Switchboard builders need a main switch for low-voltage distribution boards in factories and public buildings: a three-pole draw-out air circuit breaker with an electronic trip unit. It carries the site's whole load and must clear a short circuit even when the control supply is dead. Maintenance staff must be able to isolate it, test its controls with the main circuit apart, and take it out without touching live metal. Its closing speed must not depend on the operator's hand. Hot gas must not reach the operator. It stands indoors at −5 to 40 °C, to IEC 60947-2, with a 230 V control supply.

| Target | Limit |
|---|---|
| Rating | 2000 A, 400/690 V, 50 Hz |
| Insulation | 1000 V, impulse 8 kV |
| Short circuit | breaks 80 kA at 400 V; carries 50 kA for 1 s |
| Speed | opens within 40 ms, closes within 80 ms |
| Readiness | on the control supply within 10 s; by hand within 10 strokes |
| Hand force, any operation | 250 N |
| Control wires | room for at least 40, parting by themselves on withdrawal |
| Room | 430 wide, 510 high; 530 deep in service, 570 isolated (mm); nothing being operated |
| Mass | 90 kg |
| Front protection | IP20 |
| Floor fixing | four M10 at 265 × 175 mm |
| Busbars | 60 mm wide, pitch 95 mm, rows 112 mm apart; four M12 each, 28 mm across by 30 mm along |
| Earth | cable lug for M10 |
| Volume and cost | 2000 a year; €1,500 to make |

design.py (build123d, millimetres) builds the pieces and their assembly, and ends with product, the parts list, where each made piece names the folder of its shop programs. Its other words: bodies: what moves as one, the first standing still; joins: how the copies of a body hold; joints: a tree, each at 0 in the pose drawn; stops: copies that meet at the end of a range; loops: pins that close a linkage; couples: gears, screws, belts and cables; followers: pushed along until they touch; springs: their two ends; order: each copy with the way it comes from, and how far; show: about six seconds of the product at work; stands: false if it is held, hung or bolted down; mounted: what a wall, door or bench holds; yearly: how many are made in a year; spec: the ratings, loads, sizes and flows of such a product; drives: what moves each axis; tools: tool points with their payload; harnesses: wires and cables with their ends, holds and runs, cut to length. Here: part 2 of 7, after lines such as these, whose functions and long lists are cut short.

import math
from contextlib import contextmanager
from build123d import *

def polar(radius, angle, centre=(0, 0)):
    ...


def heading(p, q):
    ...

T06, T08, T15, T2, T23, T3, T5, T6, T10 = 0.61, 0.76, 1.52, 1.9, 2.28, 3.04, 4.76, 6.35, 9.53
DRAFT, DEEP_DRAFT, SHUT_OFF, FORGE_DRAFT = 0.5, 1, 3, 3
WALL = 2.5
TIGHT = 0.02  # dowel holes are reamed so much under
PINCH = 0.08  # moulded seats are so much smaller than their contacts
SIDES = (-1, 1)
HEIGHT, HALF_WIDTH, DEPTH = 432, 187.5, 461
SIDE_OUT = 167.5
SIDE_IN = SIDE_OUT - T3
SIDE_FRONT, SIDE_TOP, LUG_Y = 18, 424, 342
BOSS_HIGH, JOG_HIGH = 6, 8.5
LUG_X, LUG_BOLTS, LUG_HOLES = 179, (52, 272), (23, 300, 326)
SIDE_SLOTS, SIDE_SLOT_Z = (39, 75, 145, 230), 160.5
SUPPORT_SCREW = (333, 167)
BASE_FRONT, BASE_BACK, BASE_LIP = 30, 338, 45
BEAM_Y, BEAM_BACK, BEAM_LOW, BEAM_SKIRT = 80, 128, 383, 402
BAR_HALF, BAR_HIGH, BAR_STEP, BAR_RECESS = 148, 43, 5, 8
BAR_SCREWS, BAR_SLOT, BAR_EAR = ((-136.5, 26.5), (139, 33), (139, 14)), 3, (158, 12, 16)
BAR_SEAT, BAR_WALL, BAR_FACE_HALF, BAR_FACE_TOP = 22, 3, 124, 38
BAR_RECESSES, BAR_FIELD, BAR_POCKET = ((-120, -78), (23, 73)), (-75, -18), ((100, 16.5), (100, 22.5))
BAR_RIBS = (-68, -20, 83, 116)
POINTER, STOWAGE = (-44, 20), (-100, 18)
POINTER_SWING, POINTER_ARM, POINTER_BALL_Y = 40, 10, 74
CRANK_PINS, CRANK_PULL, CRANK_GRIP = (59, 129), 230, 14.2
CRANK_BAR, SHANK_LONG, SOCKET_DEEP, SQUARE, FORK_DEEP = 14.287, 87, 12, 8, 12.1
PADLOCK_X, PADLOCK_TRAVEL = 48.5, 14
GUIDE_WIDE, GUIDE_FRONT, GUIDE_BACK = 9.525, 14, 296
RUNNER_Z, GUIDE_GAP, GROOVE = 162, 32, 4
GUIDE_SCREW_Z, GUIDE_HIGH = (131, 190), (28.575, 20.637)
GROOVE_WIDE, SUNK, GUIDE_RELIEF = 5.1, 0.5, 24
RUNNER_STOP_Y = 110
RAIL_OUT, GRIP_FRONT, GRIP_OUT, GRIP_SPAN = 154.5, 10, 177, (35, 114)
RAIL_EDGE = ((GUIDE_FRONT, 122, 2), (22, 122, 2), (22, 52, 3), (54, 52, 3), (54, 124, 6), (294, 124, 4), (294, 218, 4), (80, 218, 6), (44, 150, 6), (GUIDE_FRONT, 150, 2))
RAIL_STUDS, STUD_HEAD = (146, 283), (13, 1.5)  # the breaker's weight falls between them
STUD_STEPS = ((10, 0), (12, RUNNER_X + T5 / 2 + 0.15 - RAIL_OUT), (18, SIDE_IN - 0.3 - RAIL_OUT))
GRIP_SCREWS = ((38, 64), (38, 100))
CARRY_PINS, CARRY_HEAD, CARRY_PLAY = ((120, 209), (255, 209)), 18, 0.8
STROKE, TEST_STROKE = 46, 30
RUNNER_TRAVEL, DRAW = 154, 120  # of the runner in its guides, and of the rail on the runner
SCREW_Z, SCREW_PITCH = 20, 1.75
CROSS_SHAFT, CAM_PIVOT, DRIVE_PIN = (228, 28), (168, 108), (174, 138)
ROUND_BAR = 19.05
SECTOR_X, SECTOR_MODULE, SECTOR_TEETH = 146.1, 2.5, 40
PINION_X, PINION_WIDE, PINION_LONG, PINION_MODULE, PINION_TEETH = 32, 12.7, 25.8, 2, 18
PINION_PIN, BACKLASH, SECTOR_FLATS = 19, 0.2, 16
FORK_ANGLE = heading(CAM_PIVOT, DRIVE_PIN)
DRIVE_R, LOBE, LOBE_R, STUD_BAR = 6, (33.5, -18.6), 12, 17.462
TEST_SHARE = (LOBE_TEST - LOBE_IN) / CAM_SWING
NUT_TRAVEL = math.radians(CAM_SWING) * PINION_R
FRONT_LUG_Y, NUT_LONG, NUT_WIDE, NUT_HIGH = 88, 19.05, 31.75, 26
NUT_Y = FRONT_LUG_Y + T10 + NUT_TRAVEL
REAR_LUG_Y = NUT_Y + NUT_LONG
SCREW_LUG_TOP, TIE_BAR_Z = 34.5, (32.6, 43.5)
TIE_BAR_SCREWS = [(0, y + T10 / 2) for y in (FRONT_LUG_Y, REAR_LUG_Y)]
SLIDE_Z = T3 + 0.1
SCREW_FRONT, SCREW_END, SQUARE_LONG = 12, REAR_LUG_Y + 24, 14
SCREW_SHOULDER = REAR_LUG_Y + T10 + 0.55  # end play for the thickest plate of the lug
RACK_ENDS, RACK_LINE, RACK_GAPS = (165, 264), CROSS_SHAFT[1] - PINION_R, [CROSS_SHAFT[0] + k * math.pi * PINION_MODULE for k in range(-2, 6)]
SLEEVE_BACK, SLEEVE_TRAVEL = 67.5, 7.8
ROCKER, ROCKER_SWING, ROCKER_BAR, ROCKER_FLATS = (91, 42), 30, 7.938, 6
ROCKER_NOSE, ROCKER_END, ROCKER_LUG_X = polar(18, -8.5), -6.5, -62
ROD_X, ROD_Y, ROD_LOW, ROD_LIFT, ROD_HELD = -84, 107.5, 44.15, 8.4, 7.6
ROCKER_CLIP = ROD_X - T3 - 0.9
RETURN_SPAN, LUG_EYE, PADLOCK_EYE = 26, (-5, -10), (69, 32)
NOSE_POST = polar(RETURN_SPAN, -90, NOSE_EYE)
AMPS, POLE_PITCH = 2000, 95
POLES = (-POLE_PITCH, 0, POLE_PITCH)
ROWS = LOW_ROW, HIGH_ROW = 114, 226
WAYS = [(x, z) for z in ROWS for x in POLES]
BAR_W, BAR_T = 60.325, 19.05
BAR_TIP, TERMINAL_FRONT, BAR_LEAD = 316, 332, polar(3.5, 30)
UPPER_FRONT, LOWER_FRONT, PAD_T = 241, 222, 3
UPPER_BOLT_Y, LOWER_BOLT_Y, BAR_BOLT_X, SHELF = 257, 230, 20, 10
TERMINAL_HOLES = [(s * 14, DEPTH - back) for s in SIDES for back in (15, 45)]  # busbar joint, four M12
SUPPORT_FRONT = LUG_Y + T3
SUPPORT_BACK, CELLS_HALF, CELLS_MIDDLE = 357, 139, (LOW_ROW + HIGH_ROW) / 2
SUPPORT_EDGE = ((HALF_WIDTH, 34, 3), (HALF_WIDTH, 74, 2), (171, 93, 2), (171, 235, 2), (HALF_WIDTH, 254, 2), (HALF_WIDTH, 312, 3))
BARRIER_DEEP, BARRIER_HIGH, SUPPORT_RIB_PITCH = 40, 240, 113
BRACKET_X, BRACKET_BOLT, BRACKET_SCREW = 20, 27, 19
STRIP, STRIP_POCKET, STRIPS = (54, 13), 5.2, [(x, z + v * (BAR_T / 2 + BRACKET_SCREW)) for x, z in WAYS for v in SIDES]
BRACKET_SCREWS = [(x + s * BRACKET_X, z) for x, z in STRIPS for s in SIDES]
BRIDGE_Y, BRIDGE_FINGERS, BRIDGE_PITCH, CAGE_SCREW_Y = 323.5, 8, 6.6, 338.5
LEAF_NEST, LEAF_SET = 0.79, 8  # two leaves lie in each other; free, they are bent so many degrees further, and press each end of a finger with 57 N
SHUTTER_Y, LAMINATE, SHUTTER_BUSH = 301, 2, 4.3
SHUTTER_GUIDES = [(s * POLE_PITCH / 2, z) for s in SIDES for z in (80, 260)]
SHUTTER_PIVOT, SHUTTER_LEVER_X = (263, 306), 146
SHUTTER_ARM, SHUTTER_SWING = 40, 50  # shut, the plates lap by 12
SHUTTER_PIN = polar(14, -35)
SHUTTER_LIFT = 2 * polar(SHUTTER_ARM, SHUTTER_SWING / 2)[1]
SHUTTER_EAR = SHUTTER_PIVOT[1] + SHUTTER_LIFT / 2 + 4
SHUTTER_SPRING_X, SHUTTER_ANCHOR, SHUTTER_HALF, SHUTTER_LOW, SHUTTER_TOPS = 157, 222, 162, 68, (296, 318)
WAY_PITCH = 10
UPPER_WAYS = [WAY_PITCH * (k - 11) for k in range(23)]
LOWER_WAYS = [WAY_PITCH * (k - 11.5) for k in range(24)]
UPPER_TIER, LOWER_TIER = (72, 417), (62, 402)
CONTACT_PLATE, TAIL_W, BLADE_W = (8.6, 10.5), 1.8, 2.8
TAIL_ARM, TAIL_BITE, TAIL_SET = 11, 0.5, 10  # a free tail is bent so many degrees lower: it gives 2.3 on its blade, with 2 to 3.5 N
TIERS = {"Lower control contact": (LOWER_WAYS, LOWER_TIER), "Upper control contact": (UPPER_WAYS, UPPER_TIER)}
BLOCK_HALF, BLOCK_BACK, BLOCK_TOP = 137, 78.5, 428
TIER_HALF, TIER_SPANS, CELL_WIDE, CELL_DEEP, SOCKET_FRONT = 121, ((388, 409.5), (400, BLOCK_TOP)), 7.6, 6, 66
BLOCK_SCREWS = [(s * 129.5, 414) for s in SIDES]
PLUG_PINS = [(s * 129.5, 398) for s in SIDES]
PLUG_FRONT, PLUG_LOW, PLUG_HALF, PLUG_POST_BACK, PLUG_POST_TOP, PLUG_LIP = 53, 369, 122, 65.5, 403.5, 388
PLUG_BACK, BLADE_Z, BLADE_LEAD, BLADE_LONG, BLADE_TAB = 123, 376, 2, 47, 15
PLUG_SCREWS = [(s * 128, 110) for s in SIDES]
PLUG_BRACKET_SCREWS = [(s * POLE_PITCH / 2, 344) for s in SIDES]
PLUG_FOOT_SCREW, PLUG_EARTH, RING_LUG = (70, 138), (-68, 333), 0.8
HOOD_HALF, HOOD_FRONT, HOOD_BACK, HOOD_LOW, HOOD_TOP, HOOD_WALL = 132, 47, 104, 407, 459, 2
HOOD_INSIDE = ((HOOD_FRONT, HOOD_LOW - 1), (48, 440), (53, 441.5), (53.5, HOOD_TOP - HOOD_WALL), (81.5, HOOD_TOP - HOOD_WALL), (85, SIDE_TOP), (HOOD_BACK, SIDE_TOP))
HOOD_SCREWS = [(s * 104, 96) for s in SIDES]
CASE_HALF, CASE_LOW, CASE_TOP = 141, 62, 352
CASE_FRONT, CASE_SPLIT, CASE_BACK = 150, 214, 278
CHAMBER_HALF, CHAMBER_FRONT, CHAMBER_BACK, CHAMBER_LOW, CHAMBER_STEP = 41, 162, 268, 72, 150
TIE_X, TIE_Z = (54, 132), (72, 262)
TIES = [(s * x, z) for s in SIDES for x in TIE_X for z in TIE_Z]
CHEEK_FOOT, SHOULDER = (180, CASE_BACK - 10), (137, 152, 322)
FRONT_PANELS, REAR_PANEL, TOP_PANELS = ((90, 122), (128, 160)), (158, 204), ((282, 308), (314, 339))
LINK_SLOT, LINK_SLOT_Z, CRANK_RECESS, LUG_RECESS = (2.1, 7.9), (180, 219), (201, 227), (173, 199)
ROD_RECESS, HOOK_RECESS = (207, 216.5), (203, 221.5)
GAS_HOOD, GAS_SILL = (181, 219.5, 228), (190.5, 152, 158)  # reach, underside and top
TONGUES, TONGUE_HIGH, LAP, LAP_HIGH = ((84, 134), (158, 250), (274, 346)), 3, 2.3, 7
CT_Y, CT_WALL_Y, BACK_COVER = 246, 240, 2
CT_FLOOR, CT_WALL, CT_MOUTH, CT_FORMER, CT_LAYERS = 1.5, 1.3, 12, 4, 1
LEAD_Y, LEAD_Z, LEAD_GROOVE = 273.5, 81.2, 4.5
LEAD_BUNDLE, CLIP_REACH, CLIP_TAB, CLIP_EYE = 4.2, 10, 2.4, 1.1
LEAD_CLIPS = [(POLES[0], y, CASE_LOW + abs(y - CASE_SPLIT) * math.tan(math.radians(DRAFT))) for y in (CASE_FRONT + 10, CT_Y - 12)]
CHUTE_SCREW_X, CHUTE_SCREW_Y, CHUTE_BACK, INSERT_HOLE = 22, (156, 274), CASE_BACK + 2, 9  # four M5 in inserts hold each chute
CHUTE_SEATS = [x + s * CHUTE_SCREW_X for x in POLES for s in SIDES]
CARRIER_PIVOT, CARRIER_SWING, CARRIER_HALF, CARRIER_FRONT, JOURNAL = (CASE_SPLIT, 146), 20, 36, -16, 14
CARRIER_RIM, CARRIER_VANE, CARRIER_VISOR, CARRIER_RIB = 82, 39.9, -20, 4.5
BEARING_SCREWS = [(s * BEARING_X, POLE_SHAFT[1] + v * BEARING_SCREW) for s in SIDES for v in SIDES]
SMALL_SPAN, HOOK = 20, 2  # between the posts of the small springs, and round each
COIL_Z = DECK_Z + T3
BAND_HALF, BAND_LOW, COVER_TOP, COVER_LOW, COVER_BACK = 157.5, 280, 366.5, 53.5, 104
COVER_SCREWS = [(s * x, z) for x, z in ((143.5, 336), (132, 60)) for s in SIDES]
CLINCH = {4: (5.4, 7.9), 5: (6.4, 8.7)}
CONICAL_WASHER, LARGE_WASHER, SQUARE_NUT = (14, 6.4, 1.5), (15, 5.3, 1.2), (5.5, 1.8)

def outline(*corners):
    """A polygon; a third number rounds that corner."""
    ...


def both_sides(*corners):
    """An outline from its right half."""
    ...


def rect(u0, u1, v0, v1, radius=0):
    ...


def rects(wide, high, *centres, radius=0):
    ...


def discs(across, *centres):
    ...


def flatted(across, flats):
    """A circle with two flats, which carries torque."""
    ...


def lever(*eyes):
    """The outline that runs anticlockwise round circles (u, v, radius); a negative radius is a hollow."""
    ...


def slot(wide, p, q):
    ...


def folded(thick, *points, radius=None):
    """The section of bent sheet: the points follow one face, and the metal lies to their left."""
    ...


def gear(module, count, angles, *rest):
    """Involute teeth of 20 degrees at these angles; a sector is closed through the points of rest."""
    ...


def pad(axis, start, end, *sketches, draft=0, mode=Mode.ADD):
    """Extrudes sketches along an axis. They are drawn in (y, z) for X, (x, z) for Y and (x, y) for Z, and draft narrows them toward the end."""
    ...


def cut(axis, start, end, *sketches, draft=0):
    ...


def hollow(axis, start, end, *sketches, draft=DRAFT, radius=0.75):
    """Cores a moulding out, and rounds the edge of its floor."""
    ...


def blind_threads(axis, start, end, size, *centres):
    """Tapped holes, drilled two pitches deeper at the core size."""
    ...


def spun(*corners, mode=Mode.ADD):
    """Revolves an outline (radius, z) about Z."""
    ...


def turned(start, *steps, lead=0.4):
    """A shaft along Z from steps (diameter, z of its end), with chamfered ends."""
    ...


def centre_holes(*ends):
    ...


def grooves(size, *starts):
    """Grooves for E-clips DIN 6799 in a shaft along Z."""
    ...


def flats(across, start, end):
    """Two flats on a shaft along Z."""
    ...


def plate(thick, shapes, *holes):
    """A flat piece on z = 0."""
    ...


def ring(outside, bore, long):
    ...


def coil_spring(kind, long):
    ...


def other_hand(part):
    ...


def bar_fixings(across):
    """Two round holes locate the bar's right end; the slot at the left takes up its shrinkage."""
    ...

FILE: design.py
def make_front_bar():
    crank, top, (ear_x, ear_y, ear_z) = (0, SCREW_Z), BAR_FACE_TOP - BAR_WALL, BAR_EAR
    ticks = [180 + POINTER_SWING * (2 * share - 1) for share in (0, TEST_SHARE, 1)]
    floor = BAR_RECESS + BAR_WALL
    with BuildPart() as bar:
        pad("Y", BASE_FRONT, BAR_STEP, both_sides((BAR_HALF, 0, 1), (BAR_HALF, BAR_HIGH, 5)), draft=DRAFT)
        pad("Y", BASE_FRONT, ear_y, rect(BAR_FACE_HALF, ear_x, 0, ear_z, 2), draft=DRAFT)
        hollow("Y", BASE_FRONT, ear_y + BAR_WALL, rect(BAR_HALF, ear_x - BAR_WALL, BAR_WALL, ear_z - BAR_WALL, 1.5))
        pad("Y", BAR_STEP, 0, rect(-BAR_FACE_HALF, BAR_FACE_HALF, 0.5, BAR_FACE_TOP, 1), draft=3)
        hollow("Y", BASE_FRONT, BAR_STEP + BAR_WALL, both_sides((BAR_HALF - BAR_WALL, BAR_WALL, 1.5), (BAR_HALF - BAR_WALL, BAR_HIGH - BAR_WALL, 2)))  # a ribbed shell
        hollow("Y", BAR_STEP + BAR_WALL, BAR_WALL, rect(BAR_WALL - BAR_FACE_HALF, BAR_FACE_HALF - BAR_WALL, 4.2, top, 1.5), draft=3)
        pad("Y", BAR_WALL, floor, *[rect(a - 2, b + 2, 2, top + 1, 1) for a, b in BAR_RECESSES], discs(22 + 2 * BAR_WALL, POINTER), draft=DRAFT)
        pad("Y", BAR_WALL, BAR_SEAT + BAR_WALL, slot(13 + 2 * BAR_WALL, *BAR_POCKET), draft=DRAFT)
        pad("Y", BAR_STEP + BAR_WALL, BAR_SEAT + BAR_WALL, *bar_fixings(16.5), draft=DRAFT)
        pad("Y", BAR_SEAT, BASE_FRONT, *bar_fixings(9.5), draft=DRAFT)
        pad("Y", BAR_WALL, BASE_FRONT, discs(22.5, crank), discs(21, STOWAGE), discs(12.5, POINTER), rects(11, 35.5, (PADLOCK_X, 19.75)), draft=DRAFT)
        pad("Y", BAR_WALL, BASE_FRONT - 1, rects(2.2, 35, *[(x, 19.5) for x in BAR_RIBS]), draft=DRAFT)
        cut("Y", 0, BAR_RECESS, *[rect(a, b, BAR_WALL, top - 0.5, 1) for a, b in BAR_RECESSES], draft=12)
        cut("Y", 0, 0.6, rect(*BAR_FIELD, BAR_WALL, top, 1))
        cut("Y", 0, BAR_RECESS, discs(22, POINTER), draft=DRAFT)
        cut("Y", 0, 1.1, *[slot(1.2, polar(12.2, a, POINTER), polar(14.5, a, POINTER)) for a in ticks])  # connected, test, disconnected
        cut("Y", 0, BASE_FRONT, discs(16.5, crank), discs(15.1, STOWAGE), discs(5.2, POINTER), *bar_fixings(6), rects(T5 + 0.9, 28.9, (PADLOCK_X, SCREW_Z - 1)), draft=DRAFT)
        cut("Y", 0, BAR_SEAT, *bar_fixings(11), slot(13, *BAR_POCKET), draft=DRAFT)
    return bar.part


def make_pointer():
    with BuildPart() as knob:
        pad("Z", 0, 6.8, discs(21), draft=1)
        pad("Z", 6.8, 10, outline((-10, -1.9), (7, -1.9), (10.2, 0), (7, 1.9), (-10, 1.9)), draft=3)
        hollow("Z", 0, 4.3, discs(16.6), draft=1)
        pad("Z", 4.3, 0, discs(9), draft=1)
        cut("Z", 0, 5, flatted(4.6, 3.3))
    return knob.part


def make_pointer_spindle():  # its ball runs in the nut plate's slot
    long = POINTER_BALL_Y - BAR_RECESS + 0.2
    collar = POINTER_BALL_Y - BASE_FRONT - 0.2
    with BuildPart() as spindle:
        turned(-3, (4.5, collar - 2), (10, collar), (4.5, long + 4.8))
        flats(3.2, long, long + 5)
        pad("X", 0, POINTER_ARM, discs(2.8))
        with Locations((POINTER_ARM, 0, 0)):
            Sphere(2.5)
    return spindle.part


def make_crank_grip():  # its barrel is knurled
    with BuildPart() as grip:
        turned(0, (15.875, BAR_RECESS), (CRANK_GRIP, CRANK_PINS[0] + 6), lead=1)
        cut("Z", CRANK_PINS[0] + 6 - FORK_DEEP, CRANK_PINS[0] + 6, rects(16, 5))
        cut("Y", -8, 8, discs(4 - TIGHT, (0, CRANK_PINS[0])))
    return grip.part


def make_crank_arm():
    eyes = (0, 0), (CRANK_PINS[1] - CRANK_PINS[0], 0)
    return plate(T5, [slot(12, *eyes)], discs(4.2, *eyes))


def make_crank_shank():  # long enough to turn clear of the disconnected breaker
    with BuildPart() as shank:
        turned(-6, (CRANK_BAR, SHANK_LONG), lead=0.6)
        cut("Z", -6, FORK_DEEP - 6, rects(16, 5))
        cut("Y", -8, 8, discs(4 - TIGHT))
        cut("Z", SHANK_LONG, SHANK_LONG - SOCKET_DEEP - 4, discs(SQUARE + 0.4))
        cut("Z", SHANK_LONG, SHANK_LONG - SOCKET_DEEP, rects(SQUARE + 0.2, SQUARE + 0.2))
    return shank.part


def make_padlock_slide():  # pulled out, its hole is clear of the front bar, and it stands behind the interlock sleeve, so that no crank goes in
    side, back = PADLOCK_X + T5 / 2, SLEEVE_BACK + PADLOCK_TRAVEL + T5
    with BuildPart() as slide:
        pad("Z", SCREW_Z - 7, SCREW_Z + 7, folded(T5, (side, BASE_FRONT - 1), (side, back), (-ROCKER_END, back)))
        pad("X", side - T5, side, rect(0, BASE_FRONT, SCREW_Z - 15, SCREW_Z + 13, 1), slot(10, PADLOCK_EYE, (PADLOCK_EYE[0], SCREW_Z)))
        cut("X", side - T5, side, discs(8, (BAR_RECESS, SCREW_Z - 1)), discs(3, PADLOCK_EYE))
    return slide.part


# ---------------------------------------------------------------- guides and rails


def guide_bar(way, high, screw_z, sunk):
    """A grooved bar over (1) or under (-1) the runner; countersunk on both faces, it serves either side."""
    lip = RUNNER_Z + way * GUIDE_GAP / 2
    with BuildPart() as bar:
        pad("Y", GUIDE_FRONT, GUIDE_BACK, rects(GUIDE_WIDE, high, (0, lip + way * high / 2)))
        cut("Y", GUIDE_FRONT, GUIDE_BACK, rects(GROOVE_WIDE, 2 * GROOVE, (0, lip)))
        cut("X", -5, 5, discs(5, (SIDE_SLOTS[0], screw_z)))
        with Locations(*[Plane((s * GUIDE_WIDE / 2, y, screw_z), z_dir=(s, 0, 0)) for s in SIDES for y in sunk]):
            CounterSinkHole(2.75, 5.6 + SUNK, GUIDE_WIDE, 90)
        if way > 0:
            cut("Z", lip, lip + high, discs(4 - TIGHT, (0, RUNNER_STOP_Y)))
        else:
            cut("X", -5, 5, discs(GUIDE_RELIEF, CAM_PIVOT))  # clears the cam's sleeve
    return bar.part


def make_upper_guide():
    return guide_bar(1, GUIDE_HIGH[1], GUIDE_SCREW_Z[1], SIDE_SLOTS)


def make_lower_guide():
    return guide_bar(-1, GUIDE_HIGH[0], GUIDE_SCREW_Z[0], SIDE_SLOTS[1:])


def make_runner():
    half = GUIDE_GAP / 2 + GROOVE - 0.1
    stop = rect(RUNNER_STOP_Y - 2, RUNNER_STOP_Y + 2 + RUNNER_TRAVEL, half - GROOVE, half)
    return plate(T5, [rect(GUIDE_FRONT + 2, GUIDE_BACK, -half, half, 2)], stop, slot(12.2, (RAIL_STUDS[0] - DRAW + 0.1, 0), (RAIL_STUDS[1] - 0.1, 0)))


def make_rail():
    seats = [lever((y, z, 6.04), (y, z + 20, 17.5)) for y, z in CARRY_PINS]  # the breaker's pins lie in these vees
    return plate(T3, [outline(*RAIL_EDGE)], *seats, discs(10.1, *[(y, RUNNER_Z) for y in RAIL_STUDS]), discs(4.5, *GRIP_SCREWS))


def make_rail_stud():  # riveted into the rail
    with BuildPart() as stud:
        turned(-T3 - STUD_HEAD[1], (STUD_HEAD[0], -T3), *STUD_STEPS)
    return stud.part


def make_right_rail_grip():
    with BuildPart() as grip:
        pad("Z", *GRIP_SPAN, folded(T3, (RAIL_OUT, GRIP_FRONT + 40), (RAIL_OUT, GRIP_FRONT), (GRIP_OUT, GRIP_FRONT)))
        cut("X", RAIL_OUT, RAIL_OUT + T3, rect(26, 60, 30, 50, 2), discs(4, *GRIP_SCREWS))
    return grip.part


def make_left_rail_grip():
    return other_hand(make_right_rail_grip())


def make_guide_spacer():  # bridges the side plate's boss
    return ring(12, 5.5, BOSS_HIGH)


# ---------------------------------------------------------------- racking drive


def screw_lug(bore):
    """Its tenon stands in the base, and is welded from below; the tie bar is screwed on its top."""
    top = SCREW_LUG_TOP - SCREW_Z
    with BuildPart() as lug:
        pad("Z", 0, T10, both_sides((7, 1 - SCREW_Z), (7, T3 - SCREW_Z), (12, T3 - SCREW_Z), (12, top - 12, 6), (4.8, top)))
        cut("Z", 0, T10, discs(bore))
        cut("Y", top, 0, discs(5, (0, T10 / 2)))
    return lug.part


def make_screw_lug():
    return screw_lug(12.3)


def make_thrust_lug():
    return screw_lug(9.2)


def make_shaft_lug():
    return plate(T10, [both_sides((22, T3 - CROSS_SHAFT[1]), (15, 16, 10))], discs(ROUND_BAR + 0.25))


def make_tie_bar():  # ties both lugs to each other and to the cross shaft, so that neither the thrust nor the end stop bends the base
    with BuildPart() as bar:
        pad("X", -T10 / 2, T10 / 2, rect(FRONT_LUG_Y - 8, CROSS_SHAFT[0], *TIE_BAR_Z, 2), lever((*CROSS_SHAFT, 18), (CROSS_SHAFT[0] - 30, sum(TIE_BAR_Z) / 2, 5)))
        cut("X", -T10 / 2, T10 / 2, discs(ROUND_BAR + 0.25, CROSS_SHAFT), rects(T10 + 0.2, 10, *[(y, SCREW_LUG_TOP - 5) for _, y in TIE_BAR_SCREWS]))
        cut("Z", *TIE_BAR_Z, discs(5.5, *TIE_BAR_SCREWS))
    return bar.part


def make_lead_screw():  # M12 left-hand, so that clockwise racks in
    lug = FRONT_LUG_Y + T10
    with BuildPart() as screw:
        turned(SCREW_FRONT, (10, SLEEVE_BACK + SLEEVE_TRAVEL), (12, lug), (9.6, lug + 4), (12, REAR_LUG_Y), (9, SCREW_SHOULDER), (6.3, SCREW_SHOULDER + 2.5), (8, SCREW_END), lead=0.8)
        centre_holes(SCREW_FRONT, SCREW_END)
        cut("Z", SCREW_FRONT, SCREW_FRONT + SQUARE_LONG, discs(14) - rects(SQUARE, SQUARE))
    return screw.part


def make_travelling_nut():
    return plate(NUT_LONG, [rects(NUT_WIDE, NUT_HIGH, (0, SLIDE_Z + T3 + NUT_HIGH / 2 - SCREW_Z))], discs(12))


def make_nut_plate():
    face = POINTER[0] - POINTER_ARM - 0.4
    track = [(POINTER_BALL_Y + NUT_TRAVEL * k / 4, SCREW_Z + polar(POINTER_ARM, POINTER_SWING * (1 - k / 2))[1]) for k in (0, 1, 3, 4)]
    track.insert(0, (POINTER_BALL_Y - 12, track[0][1]))
    with BuildPart() as slide:
        pad("Z", SLIDE_Z, SLIDE_Z + T3, rect(-PINION_X, PINION_X, 68, 205))
        pad("Y", 68, 108, folded(T3, (face, 37), (face, SLIDE_Z), (0, SLIDE_Z)))
        for p, q in zip(track, track[1:]):
            cut("X", face, face + T3, slot(5.3, p, q))
        cut("Z", SLIDE_Z, SLIDE_Z + T3, rect(-12.2, 12.2, FRONT_LUG_Y - 1, NUT_Y + 0.5), rect(-12.2, 12.2, REAR_LUG_Y - 0.5, REAR_LUG_Y + T10 + NUT_TRAVEL + 1))
    return slide.part


def make_rack():
    flank = [(math.pi * PINION_MODULE / 4 + BACKLASH / 4 + h * math.tan(math.radians(20)), RACK_LINE + h) for h in (-1.25 * PINION_MODULE, PINION_MODULE)]
    return plate(PINION_WIDE, [rect(*RACK_ENDS, SLIDE_Z, RACK_LINE + PINION_MODULE)], *[Pos(y, 0) * both_sides(*flank) for y in RACK_GAPS])


def make_pinion():
    with BuildPart() as pinion:
        pad("Z", 0, PINION_WIDE, gear(PINION_MODULE, PINION_TEETH, [360 / PINION_TEETH * k - 90 for k in range(PINION_TEETH)]))
        pad("Z", PINION_WIDE, PINION_LONG, discs(30))
        cut("Z", 0, PINION_LONG, discs(ROUND_BAR + 0.1))
        cut("Y", -15, 15, discs(5 - TIGHT, (0, PINION_PIN)))
    return pinion.part


def make_cross_shaft():
    seat = SECTOR_X + T5
    with BuildPart() as shaft:
        turned(-SIDE_OUT - 1, (15.8, -seat), (ROUND_BAR, seat), (15.8, SIDE_OUT + 1), lead=0.8)
        for s in SIDES:
            flats(SECTOR_FLATS, s * SECTOR_X, s * seat)
        cut("Y", -10, 10, discs(5 - TIGHT, *[(0, s * (PINION_X + PINION_PIN)) for s in SIDES]))
    return shaft.part


def make_sector():
    mesh = heading(CROSS_SHAFT, CAM_PIVOT)
    teeth = gear(SECTOR_MODULE, SECTOR_TEETH, [mesh + 360 / SECTOR_TEETH * k for k in range(-1, 9)], polar(15, 255), polar(15, 60))
    return plate(T5, [teeth, discs(32)], flatted(ROUND_BAR + 0.15, SECTOR_FLATS + 0.1))


def racking_cam_blank():  # the lobe drives the pin out, and the hook draws it in; connected, the pin lies at the root of both
    mesh, (reach, side) = heading(CAM_PIVOT, CROSS_SHAFT), LOBE
    near, half, root = side + LOBE_R, DRIVE_R + 0.15, DRIVE_PIN[1] - CAM_PIVOT[1] - DRIVE_R - 0.8
    teeth = gear(SECTOR_MODULE, SECTOR_TEETH, [mesh + 360 / SECTOR_TEETH * (k + 0.5) for k in range(-9, 2)], polar(17, 10), polar(17, 180))
    lobe = (0, -18), (reach + LOBE_R, -30, 8), (reach + LOBE_R, near, LOBE_R), (root, near, DRIVE_R)
    fork = outline(*lobe, (root, half, DRIVE_R), (46, half, 25), (58, 1.2, 2), (58, 11, 6), (40, 21, 15), (0, 18))
    return plate(T5, [teeth, discs(38), Rot(Z=FORK_ANGLE) * fork], discs(16))


def make_racking_cam():
    blank = racking_cam_blank()
    with BuildPart() as cam:
        add(blank)
        with Locations(Plane.XY.offset(T5), -Plane.XY):
            CounterSinkHole(8, STUD_BAR / 2 + 0.07, T5, 90)
    return cam.part


def make_cam_stud():  # its head is sunk in the cam, clear of the breaker's cheek
    face, head, shank = SECTOR_X - 0.4, STUD_BAR / 2, 7.9
    with BuildPart() as stud:
        turned(SECTOR_X, (2 * shank, SIDE_IN), (12, SIDE_OUT - 0.2))
        spun((0, face), (head, face), (head, SECTOR_X), (shank, SECTOR_X + head - shank), (0, SECTOR_X + head - shank))
        blind_threads("Z", SIDE_OUT, SIDE_OUT - 16, 8)
    return stud.part


def make_cam_sleeve():
    return ring(22.225, 16, SIDE_IN - SECTOR_X - T5 - 0.1)


def make_interlock_sleeve():
    with BuildPart() as sleeve:
        turned(SCREW_FRONT + 2, (15, BASE_FRONT), (ROUND_BAR, SLEEVE_BACK))
        cut("Z", SCREW_FRONT, SLEEVE_BACK, discs(10.2))
    return sleeve.part


def make_rocker_shaft():
    with BuildPart() as shaft:
        turned(ROCKER_CLIP - 2, (5.8, ROD_X), (ROCKER_BAR, ROCKER_END))
        grooves(4, ROCKER_CLIP)
        flats(ROCKER_FLATS, ROD_X, ROD_X + T3 + 0.2)
        flats(ROCKER_FLATS, ROCKER_END - T3, ROCKER_END)
    return shaft.part


def rocker_arm(shapes, *holes):
    return plate(T3, shapes, flatted(ROCKER_BAR + 0.1, ROCKER_FLATS + 0.05), *holes)


def make_rocker_finger():
    knee, tip = (-16, 0, 4.5), (SLEEVE_BACK + 3.5 - ROCKER[0], SCREW_Z + 3.5 - ROCKER[1], 3.5)
    return rocker_arm([lever((0, 0, 7), knee), lever(knee, tip)])


def make_rocker_lever():
    return rocker_arm([lever((0, 0, 7), (*ROCKER_NOSE, 4))], discs(3 - TIGHT, ROCKER_NOSE))


def make_rocker_lug():  # a second one takes the padlock slide's spring
    return plate(T5, [both_sides((10, T3 - ROCKER[1]), (10, 8, 6))], discs(8.2), discs(3, LUG_EYE))


def make_position_cam():  # holds the trip rod up between the connected and the test position
    land, foot = ROD_LOW + ROD_HELD, ROD_Y - TEST_STROKE - 1.5
    edge = outline((foot, T3), (116, T3), (116, 20, 3), (ROD_Y - 3.5, 20, 3), (ROD_Y - 3.5, 44, 3), (ROD_Y - 7, land, 2), (91.5, land, 6), (foot, 42, 2))
    return plate(T3, [edge], discs(6, ROCKER), discs(3 - TIGHT, NOSE_POST))


def make_return_spring():
    return coil_spring("return", RETURN_SPAN + 2 * HOOK)


# ---------------------------------------------------------------- rear terminals and shutter


def make_terminal_support():
    face = SHUTTER_Y + LAMINATE
    (_, low), (_, high) = SHUTTER_GUIDES[:2]
    with BuildPart() as support:
        pad("Y", SUPPORT_FRONT, SUPPORT_BACK, both_sides(*SUPPORT_EDGE), draft=DRAFT)
        pad("Y", SUPPORT_FRONT, face, rect(-CELLS_HALF, CELLS_HALF, low - 7, high + 7, 4), draft=DRAFT)  # six cells for the bridge contacts
        cut("Y", face, SUPPORT_FRONT, *[rect(x - CHAMBER_HALF, x + CHAMBER_HALF, *span, 6) for x in POLES for span in ((low - 2, CELLS_MIDDLE - 4), (CELLS_MIDDLE + 4, high + 2))], draft=DRAFT)
        cut("Y", face, SUPPORT_FRONT + 2, *[slot(6, (s * POLE_PITCH / 2, low + 12), (s * POLE_PITCH / 2, high - 12)) for s in SIDES], draft=DRAFT)  # double walls between the phases
        pad("Y", SUPPORT_FRONT, SUPPORT_SCREW[0] - 8, rects(14, 16, *[(s * (SIDE_IN + BOSS_HIGH - 7), SUPPORT_SCREW[1]) for s in SIDES]), draft=DRAFT)
        pad("Y", SUPPORT_BACK, SUPPORT_BACK + BARRIER_DEEP, rects(7, BARRIER_HIGH, *[(POLE_PITCH * (k - 1.5), CELLS_MIDDLE) for k in range(4)], radius=2), draft=1)  # phase barriers
        pad("Y", SUPPORT_BACK, SUPPORT_BACK + BARRIER_DEEP / 2, rects(3 * POLE_PITCH, 8, *[(0, CELLS_MIDDLE + k * SUPPORT_RIB_PITCH) for k in (-1, 0, 1)]), draft=1)
        cut("Y", SUPPORT_FRONT, SUPPORT_BACK, rects(BAR_W + 0.6, BAR_T + 0.6, *WAYS), discs(9.2, *[(s * LUG_X, z) for s in SIDES for z in LUG_BOLTS]), draft=DRAFT)
        cut("Y", SUPPORT_FRONT, SUPPORT_BACK, discs(6.8, *BRACKET_SCREWS), draft=DRAFT)  # the terminals are bolted through, against the force of a short circuit
        cut("Y", SUPPORT_FRONT, SUPPORT_FRONT + STRIP_POCKET, rects(*[size + 0.6 for size in STRIP], *STRIPS, radius=3), draft=DEEP_DRAFT)
        cut("Y", face, face + 14, discs(3.5, *SHUTTER_GUIDES))
        for s in SIDES:
            cut("X", s * 150, s * 172, discs(4, SUPPORT_SCREW))
    return support.part


def copper_bar(front, back, nose):
    """A length of bar 60 x 19 along Y, with a lead-in for the bridge contact at one end."""
    end, tip = (back, front) if nose < 0 else (front, back)
    half, root = BAR_T / 2, tip - BAR_LEAD[0] * nose
    pad("X", -BAR_W / 2, BAR_W / 2, outline((end, -half), (root, -half), (tip, BAR_LEAD[1] - half), (tip, half - BAR_LEAD[1]), (root, half), (end, half)))


def make_rear_terminal():
    with BuildPart() as bar:
        copper_bar(TERMINAL_FRONT, DEPTH, -1)
        cut("Z", -10, 10, discs(13, *TERMINAL_HOLES), discs(6.6, *[(s * BRACKET_X, SUPPORT_BACK + BRACKET_BOLT) for s in SIDES]))
        for s in SIDES:
            blind_threads("X", s * BAR_W / 2, s * (BAR_W / 2 - 10), 4, (CAGE_SCREW_Y, 0))
    return bar.part


def make_terminal_bracket():
    with BuildPart() as bracket:
        pad("X", -30, 30, folded(T5, (0, BRACKET_SCREW + 11), (0, 0), (BRACKET_BOLT + 11, 0)))
        cut("Z", 0, T5, discs(6.6, *[(s * BRACKET_X, BRACKET_BOLT) for s in SIDES]))
        cut("Y", 0, T5, discs(6.6, *[(s * BRACKET_X, BRACKET_SCREW) for s in SIDES]))
    return bracket.part


def make_tapped_strip():  # spreads the pull of a bracket's bolts over the moulding
    return plate(T5, [rects(*STRIP, radius=3)], discs(6, *[(s * BRACKET_X, 0) for s in SIDES]))


def make_bridge_finger():  # greased; the bar lifts it on a ramp of 15 degrees
    half = ((0.7, 3.5, 0.8), (1.6, 1.5, 0.8), (12, 1.5, 2), (15, 0, 2), (17, 0, 2), (20, 0.8, 1), (20, 14.5, 1), (17.8, 14.5, 1), (17.2, 12, 0.5))
    return plate(T6, [both_sides(*half)])


def make_bridge_leaf():  # a tongue presses each end of each finger on its bar
    with BuildPart() as leaf:
        pad("X", -26, 26, folded(T08, (-16.7, 11.98), (0, 16.45), (16.7, 11.98), radius=6))
        cut("Z", 11, 18, rects(1.2, 14, *[(BRIDGE_PITCH * (k - BRIDGE_FINGERS / 2), s * 12) for k in range(1, BRIDGE_FINGERS) for s in SIDES]))
    return leaf.part


def make_bridge_cage():
    half, wide = BAR_W / 2, BRIDGE_FINGERS * BRIDGE_PITCH + 0.2
    with BuildPart() as cage:
        pad("Y", -T15 / 2, T15 / 2, both_sides((32, -32, 3), (32, -10), (half - 3, -10), (half - 3, 10), (32, 10), (32, 32, 3)))
        pad("Z", -8, 8, folded(T15, (half, 20), (half, T15 / 2), (-half, T15 / 2), (-half, 20)))
        cut("Y", -1, 1, rects(wide, 14.5 + LEAF_NEST, *[(0, s * (BAR_T / 2 + 9.75 + LEAF_NEST / 2)) for s in SIDES]))
        cut("X", -35, 35, discs(4.5, (CAGE_SCREW_Y - BRIDGE_Y, 0)))
    return cage.part


def make_fixed_shutter():
    low, high = SHUTTER_ANCHOR - 14, SHUTTER_ANCHOR + 3
    edge = both_sides((CELLS_HALF, SHUTTER_LOW, 3), (CELLS_HALF, low, 2), (SHUTTER_HALF, low, 2), (SHUTTER_HALF, high, 2), (CELLS_HALF, high, 2), (CELLS_HALF, SHUTTER_TOPS[0], 3))
    return plate(LAMINATE, [edge], rects(BAR_W + 4, BAR_T + 3, *WAYS, radius=2), discs(4.5, *SHUTTER_GUIDES), discs(3, *[(s * SHUTTER_SPRING_X, SHUTTER_ANCHOR) for s in SIDES]))


def make_moving_shutter():
    side, high = CELLS_HALF - 1, SHUTTER_EAR + 12
    edge = both_sides((side, SHUTTER_LOW, 3), (side, SHUTTER_EAR, 2), (SHUTTER_HALF, SHUTTER_EAR, 1), (SHUTTER_HALF, high, 2), (side - 14, high, 2), (side - 14, SHUTTER_TOPS[1], 2))
    guides = [slot(7.3, (x, z + 0.15), (x, z + SHUTTER_LIFT - 0.15)) for x, z in SHUTTER_GUIDES]
    return plate(LAMINATE, [edge], rects(BAR_W + 4, BAR_T + 3, *WAYS, radius=2), *guides, discs(3, *[(s * SHUTTER_SPRING_X, SHUTTER_EAR + 3) for s in SIDES]))


def make_shutter_guide():
    with BuildPart() as bush:
        turned(0, (7, LAMINATE + 0.3), (14, SHUTTER_BUSH), lead=0.2)
        cut("Z", 0, 5, discs(4.4))
    return bush.part


def make_shutter_lever():
    tip = polar(SHUTTER_ARM, SHUTTER_SWING / 2)
    return plate(T3, [lever((0, 0, 12), (*SHUTTER_PIN, 6), (*tip, 4))], discs(14), discs(5 - TIGHT, SHUTTER_PIN))


def make_shutter_stud():
    with BuildPart() as stud:
        turned(SHUTTER_LEVER_X - 2.1, (STUD_BAR, SHUTTER_LEVER_X - 0.1), (13.8, SIDE_IN))
        blind_threads("Z", SIDE_IN, SIDE_IN - 14, 8)
    return stud.part


def make_shutter_sleeve():
    return ring(ROUND_BAR, 14, SIDE_IN - SHUTTER_LEVER_X - T3 - 0.3)


def make_shutter_spring():
    return coil_spring("shutter", SHUTTER_EAR + 3 - SHUTTER_ANCHOR)


# ---------------------------------------------------------------- control terminals


def block_body():
    (upper_y, _), (lower_y, _) = UPPER_TIER, LOWER_TIER
    heel = (BLOCK_BACK, TIER_SPANS[0][0])
    with BuildPart() as body:
        pad("Y", BLOCK_BACK, lower_y - CELL_DEEP, rect(-TIER_HALF, TIER_HALF, *TIER_SPANS[0]), draft=DRAFT)
        cut("X", -TIER_HALF, TIER_HALF, outline(heel, polar(30, 180 - SHUT_OFF, heel), polar(30, 190, heel)))  # the mould's halves shut on this underside
        pad("Y", BLOCK_BACK, upper_y, *[rect(s * 119.8, s * BLOCK_HALF, BEAM_LOW, BLOCK_TOP, 1) for s in SIDES], draft=DRAFT)
        pad("Y", upper_y, SOCKET_FRONT, *[rect(s * 122.5, s * 136.5, BEAM_LOW + 0.5, 406, 1) for s in SIDES], draft=DRAFT)
        pad("Y", BLOCK_BACK, upper_y - CELL_DEEP, rect(-TIER_HALF, TIER_HALF, *TIER_SPANS[1]), draft=DRAFT)
    return body.part


def wire_entries():
    """The wires come down to the lower tier through the roofs of its cells."""
    with BuildPart() as entries:
        pad("Z", UPPER_TIER[1], LOWER_TIER[1] + 4, rects(6, 3.8, *[(x, LOWER_TIER[0] - 2) for x in LOWER_WAYS]), draft=2)
    return entries.part


def make_terminal_block():
    (upper_y, upper_z), (lower_y, lower_z) = UPPER_TIER, LOWER_TIER
    body, entries = block_body(), wire_entries()
    with BuildPart() as block:
        add(body)
        add(entries, mode=Mode.SUBTRACT)
        cut("Y", upper_y - CELL_DEEP, upper_y, rects(CELL_WIDE, 18, *[(x, upper_z + 4.5) for x in UPPER_WAYS]), draft=DRAFT)
        cut("Y", lower_y - CELL_DEEP, lower_y, rects(CELL_WIDE, 9.5, *[(x, lower_z) for x in LOWER_WAYS]), draft=DRAFT)
        cut("Y", BLOCK_BACK, upper_y, rect(-119.5, 119.5, 380, 408.5), draft=DRAFT)
        for row, (y, z) in TIERS.values():  # seats of the contacts
            cut("Y", y + 2, y, rects(*[size - PINCH for size in CONTACT_PLATE], *[(x, z) for x in row]))
            cut("Y", BLOCK_BACK, y + 2, rects(*[size + 0.35 for size in CONTACT_PLATE], *[(x, z) for x in row]), draft=DRAFT)
            cut("Y", BLOCK_BACK, y, rects(3, 14, *[(x, z - 7) for x in row]), draft=DRAFT)
        cut("Y", upper_y, lower_y - 3.5, rects(3.9, 4.4, *[(x, 392.9) for x in UPPER_WAYS]), rects(2.5, 7, *[(x, 391.5) for x in LOWER_WAYS]), draft=DRAFT)  # coring
        cut("Y", BLOCK_BACK, upper_y + WALL, rects(8, 2.4, *[(x, 425.1) for x in UPPER_WAYS]), *[rect(s * 121, s * 134.5, *span) for s in SIDES for span in ((404, 408.5), (419.5, 425.5))], draft=1)
        cut("Y", BLOCK_BACK, upper_y + WALL, *[rect(s * 121, s * 124.3, *span) for s in SIDES for span in ((394.5, 402.5), (410, 418))], draft=1)
        cut("Y", BLOCK_BACK, SOCKET_FRONT + WALL, *[rect(s * 124.3, s * 126.2, 385.5, 393) for s in SIDES], *[rect(s * 132.8, s * 134.7, 385.5, 393) for s in SIDES], draft=DRAFT)
        cut("Y", BLOCK_BACK, SOCKET_FRONT + WALL, *[rect(s * 115.9, s * 119.2, 410.5, 426.3) for s in SIDES], draft=1)
        cut("Y", SOCKET_FRONT, BLOCK_BACK, discs(7.1, *PLUG_PINS), discs(4, *[(x, 388) for x, _ in PLUG_PINS]), discs(5.7, *BLOCK_SCREWS), draft=DRAFT)
    return block.part


def make_block_shield():  # insulates the contacts from the beam, and holds the nut behind each
    with BuildPart() as shield:
        pad("Y", BEAM_Y, BLOCK_BACK, rect(-BLOCK_HALF, BLOCK_HALF, BEAM_LOW, BLOCK_TOP, 1), draft=1)
        for row, (y, z) in TIERS.values():
            posts, pocket = [(x, z) for x in row], SQUARE_NUT[0] - PINCH / 2
            pad("Y", BLOCK_BACK, y + T06, rects(8.2, 8.2, *posts), draft=DRAFT)
            cut("Y", y + T06, y + T06 + SQUARE_NUT[1], rects(pocket, pocket, *posts), draft=DRAFT)
            cut("Y", y + T06, BLOCK_BACK, rects(4.4, 4.4, *posts), draft=DRAFT)
        cut("Y", BLOCK_BACK, BEAM_Y, discs(5.5, *BLOCK_SCREWS))
    return shield.part


def make_wire_clamp():  # the cell's walls keep it from turning with the screw
    return plate(T08, [rects(7, 7, radius=0.8)], discs(3.2))

def control_contact(tier):
    """A screw plate whose sprung tail wipes on a blade of the plug strip."""
    low = BLADE_Z + T08 - tier[1] - TAIL_BITE
    with BuildPart() as contact:
        pad("Y", 0, T06, rects(*CONTACT_PLATE))
        pad("X", -TAIL_W / 2, TAIL_W / 2, folded(T06, (0, 0), (0, low + 4), (TAIL_ARM, low), (TAIL_ARM + 4, low + 1.5), radius=2))
        cut("Y", 0, T06, discs(3.2))
    return contact.part


def make_upper_control_contact():
    return control_contact(UPPER_TIER)


def make_lower_control_contact():
    return control_contact(LOWER_TIER)


def hood_section():
    return folded(HOOD_WALL, *HOOD_INSIDE, radius=1)


def make_terminal_hood():  # the panel's wires leave through its open ends
    with BuildPart() as hood:
        pad("X", -HOOD_HALF, HOOD_HALF, hood_section())
        pad("Z", HOOD_LOW, HOOD_TOP, rect(-HOOD_HALF, HOOD_HALF, 0, BEAM_BACK), draft=DEEP_DRAFT, mode=Mode.INTERSECT)
        cut("Z", SIDE_TOP + HOOD_WALL, SIDE_TOP, discs(4.6, *HOOD_SCREWS), draft=DEEP_DRAFT)
    return hood.part


def make_plug_strip():
    fronts, backs = [[(x, tier[0] - BLADE_LEAD + along) for row, tier in TIERS.values() for x in row] for along in (T08 / 2, BLADE_LONG - T08 / 2)]
    with BuildPart() as strip:
        pad("Z", PLUG_LOW, BLADE_Z, rect(-PLUG_HALF, PLUG_HALF, PLUG_FRONT, PLUG_BACK), draft=1)
        cut("Z", PLUG_LOW, BLADE_Z - WALL, rect(WALL - PLUG_HALF, PLUG_HALF - WALL, PLUG_FRONT + WALL, PLUG_BACK - WALL), draft=1)
        pad("Z", BLADE_Z, PLUG_LIP, rect(-PLUG_HALF - 0.3, PLUG_HALF + 0.3, PLUG_FRONT + 0.2, PLUG_FRONT + 3), draft=1)
        cut("Z", BLADE_Z - 0.9, BLADE_Z, rects(2 * PLUG_HALF - 5.5, 2.4, *{(0, y) for _, y in fronts + backs}))  # room for the blades' bends
        pad("Z", BLADE_Z - 0.9, BLADE_Z + 5, rects(1.4, 66, *[(WAY_PITCH / 2 * (k - 23.5), 88.5) for k in range(48)]), draft=1)
        pad("Z", PLUG_LOW, PLUG_LOW + 3, rects(14, 14, *PLUG_SCREWS, radius=1), draft=1)
        for x, z in PLUG_PINS:
            post = x - math.copysign(1.2, x)
            pad("Z", PLUG_LOW, PLUG_POST_TOP, rect(post - 7, post + 7, PLUG_FRONT - 0.2, PLUG_POST_BACK), draft=0.7)
            fillet([edge for edge in strip.edges().filter_by(Axis.Y).group_by(Axis.Z)[-1] if edge.center().X * x > 0], 4)
            pad("Y", PLUG_POST_BACK - 1, 77, discs(6.5, (x, z)), draft=3)
            cut("Y", PLUG_FRONT - 1, 63, Pos(post, 0) * both_sides((4.7, 393), (3.7, 401, 3)), discs(9, (post, 386.8)), rect(post - 4.5, post + 0.5, 372, 380.8), rect(post + 2, post + 4.7, 372, 380.8), draft=1)
            cut("Y", 63, 71, discs(2.8, (x, z)), draft=1)
        cut("Z", PLUG_LOW, BLADE_Z, rects(BLADE_W - PINCH, T08 - PINCH, *fronts, *backs), discs(4.5, *PLUG_SCREWS))
    return strip.part


def make_plug_blade():  # a staple; its long rear leg is a tab 2.8 x 0.8 to DIN 46244
    with BuildPart() as blade:
        pad("X", -BLADE_W / 2, BLADE_W / 2, folded(T08, (BLADE_LONG, -BLADE_TAB), (BLADE_LONG, T08), (0, T08), (0, -4)))
    return blade.part


def make_plug_bracket():  # open under the blades' tabs; its foot bonds it to the deck
    arm, (x, y), (ear_x, ear_y) = PLUG_HALF - WALL, PLUG_FOOT_SCREW, PLUG_SCREWS[1]
    low = PLUG_EARTH[1] - 8
    with BuildPart() as bracket:
        pad("X", -x - 8, x + 8, folded(T2, (CASE_FRONT, low), (CASE_FRONT, PLUG_LOW), (PLUG_BACK, PLUG_LOW)))
        pad("X", x - 8, x + 8, folded(T2, (y - 6, COIL_Z), (CASE_FRONT, COIL_Z), (CASE_FRONT, low)))
        pad("Z", PLUG_LOW - T2, PLUG_LOW, both_sides((arm, PLUG_BACK - 2, 1), (arm, ear_y - 24, 2), (ear_x + 7, ear_y - 24, 3), (ear_x + 7, CASE_FRONT - 10, 6)))
        cut("Z", PLUG_LOW - T2, PLUG_LOW, discs(CLINCH[4][0], *PLUG_SCREWS), discs(8.5, PLUG_FOOT_SCREW))
        cut("Z", COIL_Z, COIL_Z + T2, discs(4.5, PLUG_FOOT_SCREW))
        cut("Y", CASE_FRONT - T2, CASE_FRONT, discs(5.2, *PLUG_BRACKET_SCREWS), discs(CLINCH[4][0], PLUG_EARTH))
    return bracket.part


# ---------------------------------------------------------------- housing and poles


def housing_half(face, wall):
    """The drafted block of one half, with flat seats for the chutes' screws."""
    pad("Y", CASE_SPLIT, face, rect(-CASE_HALF, CASE_HALF, CASE_LOW, CASE_TOP, 3), draft=DRAFT)
    pad("Y", face, wall, rects(16, 4, *[(x, CASE_TOP - 2) for x in CHUTE_SEATS]))
    cut("Y", face, CASE_SPLIT, rects(10, 2 * LEAD_GROOVE + 1.2, (POLES[0], CASE_LOW), radius=3), draft=DRAFT)  # groove for the transformers' leads


def chambers(low):
    return [rect(x - CHAMBER_HALF, x + CHAMBER_HALF, low, CASE_TOP + 10, 3) for x in POLES]


def tie_bosses(face):
    pad("Y", face, CASE_SPLIT, discs(16, *TIES), draft=DRAFT)
    cut("Y", face, CASE_SPLIT + math.copysign(TONGUE_HIGH, CASE_SPLIT - face), discs(7.6, *TIES), draft=DRAFT)
    cut("X", -CASE_HALF, CASE_HALF, discs(JOURNAL + 0.3, CARRIER_PIVOT))


def tongues(play):
    """They lap the joint between the poles and round the tie screws, against creepage and arc gas."""
    return [discs(11.5 + play, *TIES), *[rects(4 + play, high - low + play, *[(s * POLE_PITCH / 2, (low + high) / 2) for s in SIDES], radius=1) for low, high in TONGUES]]


def laps(play):
    """They lap the joint in the outer walls, which the earthed cheeks lie on."""
    return [rect(s * (POLE_PITCH + CHAMBER_HALF - 5 * play), s * (POLE_PITCH + CHAMBER_HALF + LAP + play), low - play, high + play) for s in SIDES for low, high in TONGUES]


def gas_hoods():
    """The opening carrier runs under a hood and up to a sill, and so shuts the links off from the arc."""
    with BuildPart() as hoods:
        for reach, low, high in (GAS_HOOD, GAS_SILL):
            pad("Y", CHAMBER_FRONT, reach, *[rect(x - CHAMBER_HALF - 1, x + CHAMBER_HALF + 1, low, high) for x in POLES], draft=DRAFT)
            if reach == GAS_HOOD[0]:
                cut("X", -CASE_HALF, CASE_HALF, discs(2 * (CARRIER_RIM + 1), CARRIER_PIVOT))
    return hoods.part


def panels(*spans):
    """Fields between the ribs of an end wall."""
    return [rects(28, high - low, *[(x + s * 22, (low + high) / 2) for x in POLES for s in SIDES], radius=3) for low, high in spans]


def front_moulding():
    (inner, outer, under), hoods = SHOULDER, gas_hoods()
    with BuildPart() as half:
        housing_half(CASE_FRONT, CHAMBER_FRONT)
        cut("Y", CASE_SPLIT, CHAMBER_FRONT, *chambers(CHAMBER_LOW), draft=DRAFT)
        tie_bosses(CASE_FRONT)
        cut("Y", CASE_SPLIT, CASE_SPLIT - TONGUE_HIGH - 0.3, *tongues(0.4), draft=3)
        add(hoods)
        cut("Y", CASE_FRONT, CASE_FRONT + 6, *panels(*FRONT_PANELS, *TOP_PANELS), draft=2)
        pad("Y", CASE_SPLIT, COVER_BACK, *[rect(s * inner, s * outer, under, CASE_TOP, 3) for s in SIDES], draft=DRAFT)  # they carry the cover, and the breaker is lifted by them
        cut("Y", CASE_SPLIT, CASE_SPLIT - LAP_HIGH - 0.3, *laps(0.2), draft=DEEP_DRAFT)
        cut("Y", COVER_BACK, COVER_BACK + 13, discs(6, *COVER_SCREWS[:2]))
        cut("Y", CASE_FRONT, CHAMBER_FRONT, *[rect(*[x + s * u for u in LINK_SLOT], *LINK_SLOT_Z, 1) for x in POLES for s in SIDES], draft=DRAFT)  # a close slot for each link
        cut("Y", CASE_FRONT, CASE_FRONT + 6.5, *[rect(x - 14, x + 14, *CRANK_RECESS, 2) for x in POLES], draft=DRAFT)
        cut("Y", CHAMBER_FRONT, CHAMBER_FRONT - 4, *[rect(x - 22, x + 22, *LUG_RECESS, 3) for x in POLES], draft=DRAFT)  # the carrier overruns into this as the buffer gives
        cut("Y", CASE_FRONT, CASE_FRONT + 3, rect(-POLE_PITCH, POLE_PITCH, *ROD_RECESS), draft=DRAFT)  # room for the crank rod
        cut("Y", CASE_FRONT, CASE_FRONT + 6, *[rect(s * 33, s * 62, *HOOK_RECESS, 2) for s in SIDES], draft=DRAFT)
        cut("Y", CASE_FRONT, CASE_FRONT + 9, discs(6, *BEARING_SCREWS))
        cut("Y", CASE_FRONT, CASE_FRONT + 13, discs(4, *PLUG_BRACKET_SCREWS))
        cut("Z", CASE_TOP, CASE_TOP - INSERT_HOLE, discs(6, *[(x, CHUTE_SCREW_Y[0]) for x in CHUTE_SEATS]))
    return half.part


def rear_moulding():
    shelves = ((CHAMBER_BACK, UPPER_FRONT + 3, HIGH_ROW, UPPER_BOLT_Y), (CT_WALL_Y, LOWER_FRONT + 0.5, LOW_ROW, LOWER_BOLT_Y))
    with BuildPart() as half:
        housing_half(CASE_BACK, CHAMBER_BACK)
        cut("Y", CASE_SPLIT, CT_WALL_Y, *chambers(CHAMBER_LOW), draft=DRAFT)
        cut("Y", CASE_SPLIT, CHAMBER_BACK, *chambers(CHAMBER_STEP), draft=DRAFT)
        pad("Y", CASE_SPLIT, CASE_SPLIT - TONGUE_HIGH, *tongues(0), draft=3)
        pad("Y", CASE_SPLIT, CASE_SPLIT - LAP_HIGH, *laps(0), draft=DEEP_DRAFT)
        tie_bosses(CASE_BACK)
        cut("Y", CASE_BACK, CASE_BACK - 4, *panels(REAR_PANEL, *TOP_PANELS), draft=2)
        for root, edge, z, bolt_y in shelves:
            level = z - BAR_T / 2 - SHELF / 2
            pad("Y", root, edge, rects(BAR_W, SHELF - 1, *[(x, level) for x in POLES]), draft=1)
            pad("Y", root, bolt_y - 6, rects(11, SHELF, *[(x + s * BAR_BOLT_X, level) for x in POLES for s in SIDES]))
            cut("Y", root + 10, root, rects(BAR_W + 0.8, BAR_T + 0.7, *[(x, z + 0.2) for x in POLES]), draft=DRAFT)
            cut("Z", z - 20, z, discs(6.6, *[(x + s * BAR_BOLT_X, bolt_y) for x in POLES for s in SIDES]))
        cut("Y", CASE_BACK, CT_Y, rects(83, 53, *[(x, LOW_ROW) for x in POLES], radius=5), *[rect(a, b, 68.5, 81.5, 3) for a, b in ((-123, -63), (-44, 44), (63, 123))], draft=DRAFT)
        cut("Y", CASE_BACK, CT_Y, rects(CT_MOUTH + 4, 40, *[(x, 74.5) for x in POLES]), draft=DRAFT)  # the transformers' leads leave downward
        cut("Y", CASE_BACK, 2 * LEAD_Y - CASE_BACK, rects(28, 7.6, *[(s * TIE_X[0], LEAD_Z) for s in SIDES]), draft=DRAFT)
        cut("Z", CASE_LOW, CASE_TOP, *[outline((s * (CASE_HALF - 3), CASE_BACK), (s * CASE_HALF, CASE_BACK - 3), (s * CASE_HALF, CASE_BACK)) for s in SIDES])
        pad("Y", CASE_BACK, CHUTE_BACK, rects(16, 12, *[(x, CASE_TOP - 6) for x in CHUTE_SEATS]), draft=2)
        cut("Z", CASE_TOP, CASE_TOP - INSERT_HOLE, discs(6, *[(x, CHUTE_SCREW_Y[1]) for x in CHUTE_SEATS]))
    return half.part


def drilled_for_clip(moulding, x, y, z):
    with BuildPart() as half:
        add(moulding)
        cut("Z", z - 1, z + 7.5, discs(2.4, (x + CLIP_REACH, y)))
    return half.part


def make_front_housing():
    return drilled_for_clip(front_moulding(), *LEAD_CLIPS[0])


def make_rear_housing():
    return drilled_for_clip(rear_moulding(), *LEAD_CLIPS[1])


def make_cable_clip():  # its tab lies under z = 0
    eye = (0, CLIP_EYE)
    with BuildPart() as clip:
        pad("Y", -4, 4, discs(LEAD_BUNDLE + 2, eye), rect(0, CLIP_REACH + 4, -CLIP_TAB, 0))
        cut("Y", -4, 4, discs(LEAD_BUNDLE, eye))
        cut("Z", -CLIP_TAB, 0, discs(3.2, (CLIP_REACH, 0)))
    return clip.part


def make_back_cover():  # traps the current transformers
    edge = both_sides((120, CASE_LOW + 1, 2), (120, 84, 2), (137, 84, 2), (137, 250, 2), (120, 250, 2), (120, 273, 2))
    return plate(BACK_COVER, [edge], rects(BAR_W + 2, BAR_T + 2, *WAYS, radius=1.6), discs(6.6, *[t for t in TIES if abs(t[0]) == TIE_X[0]]))
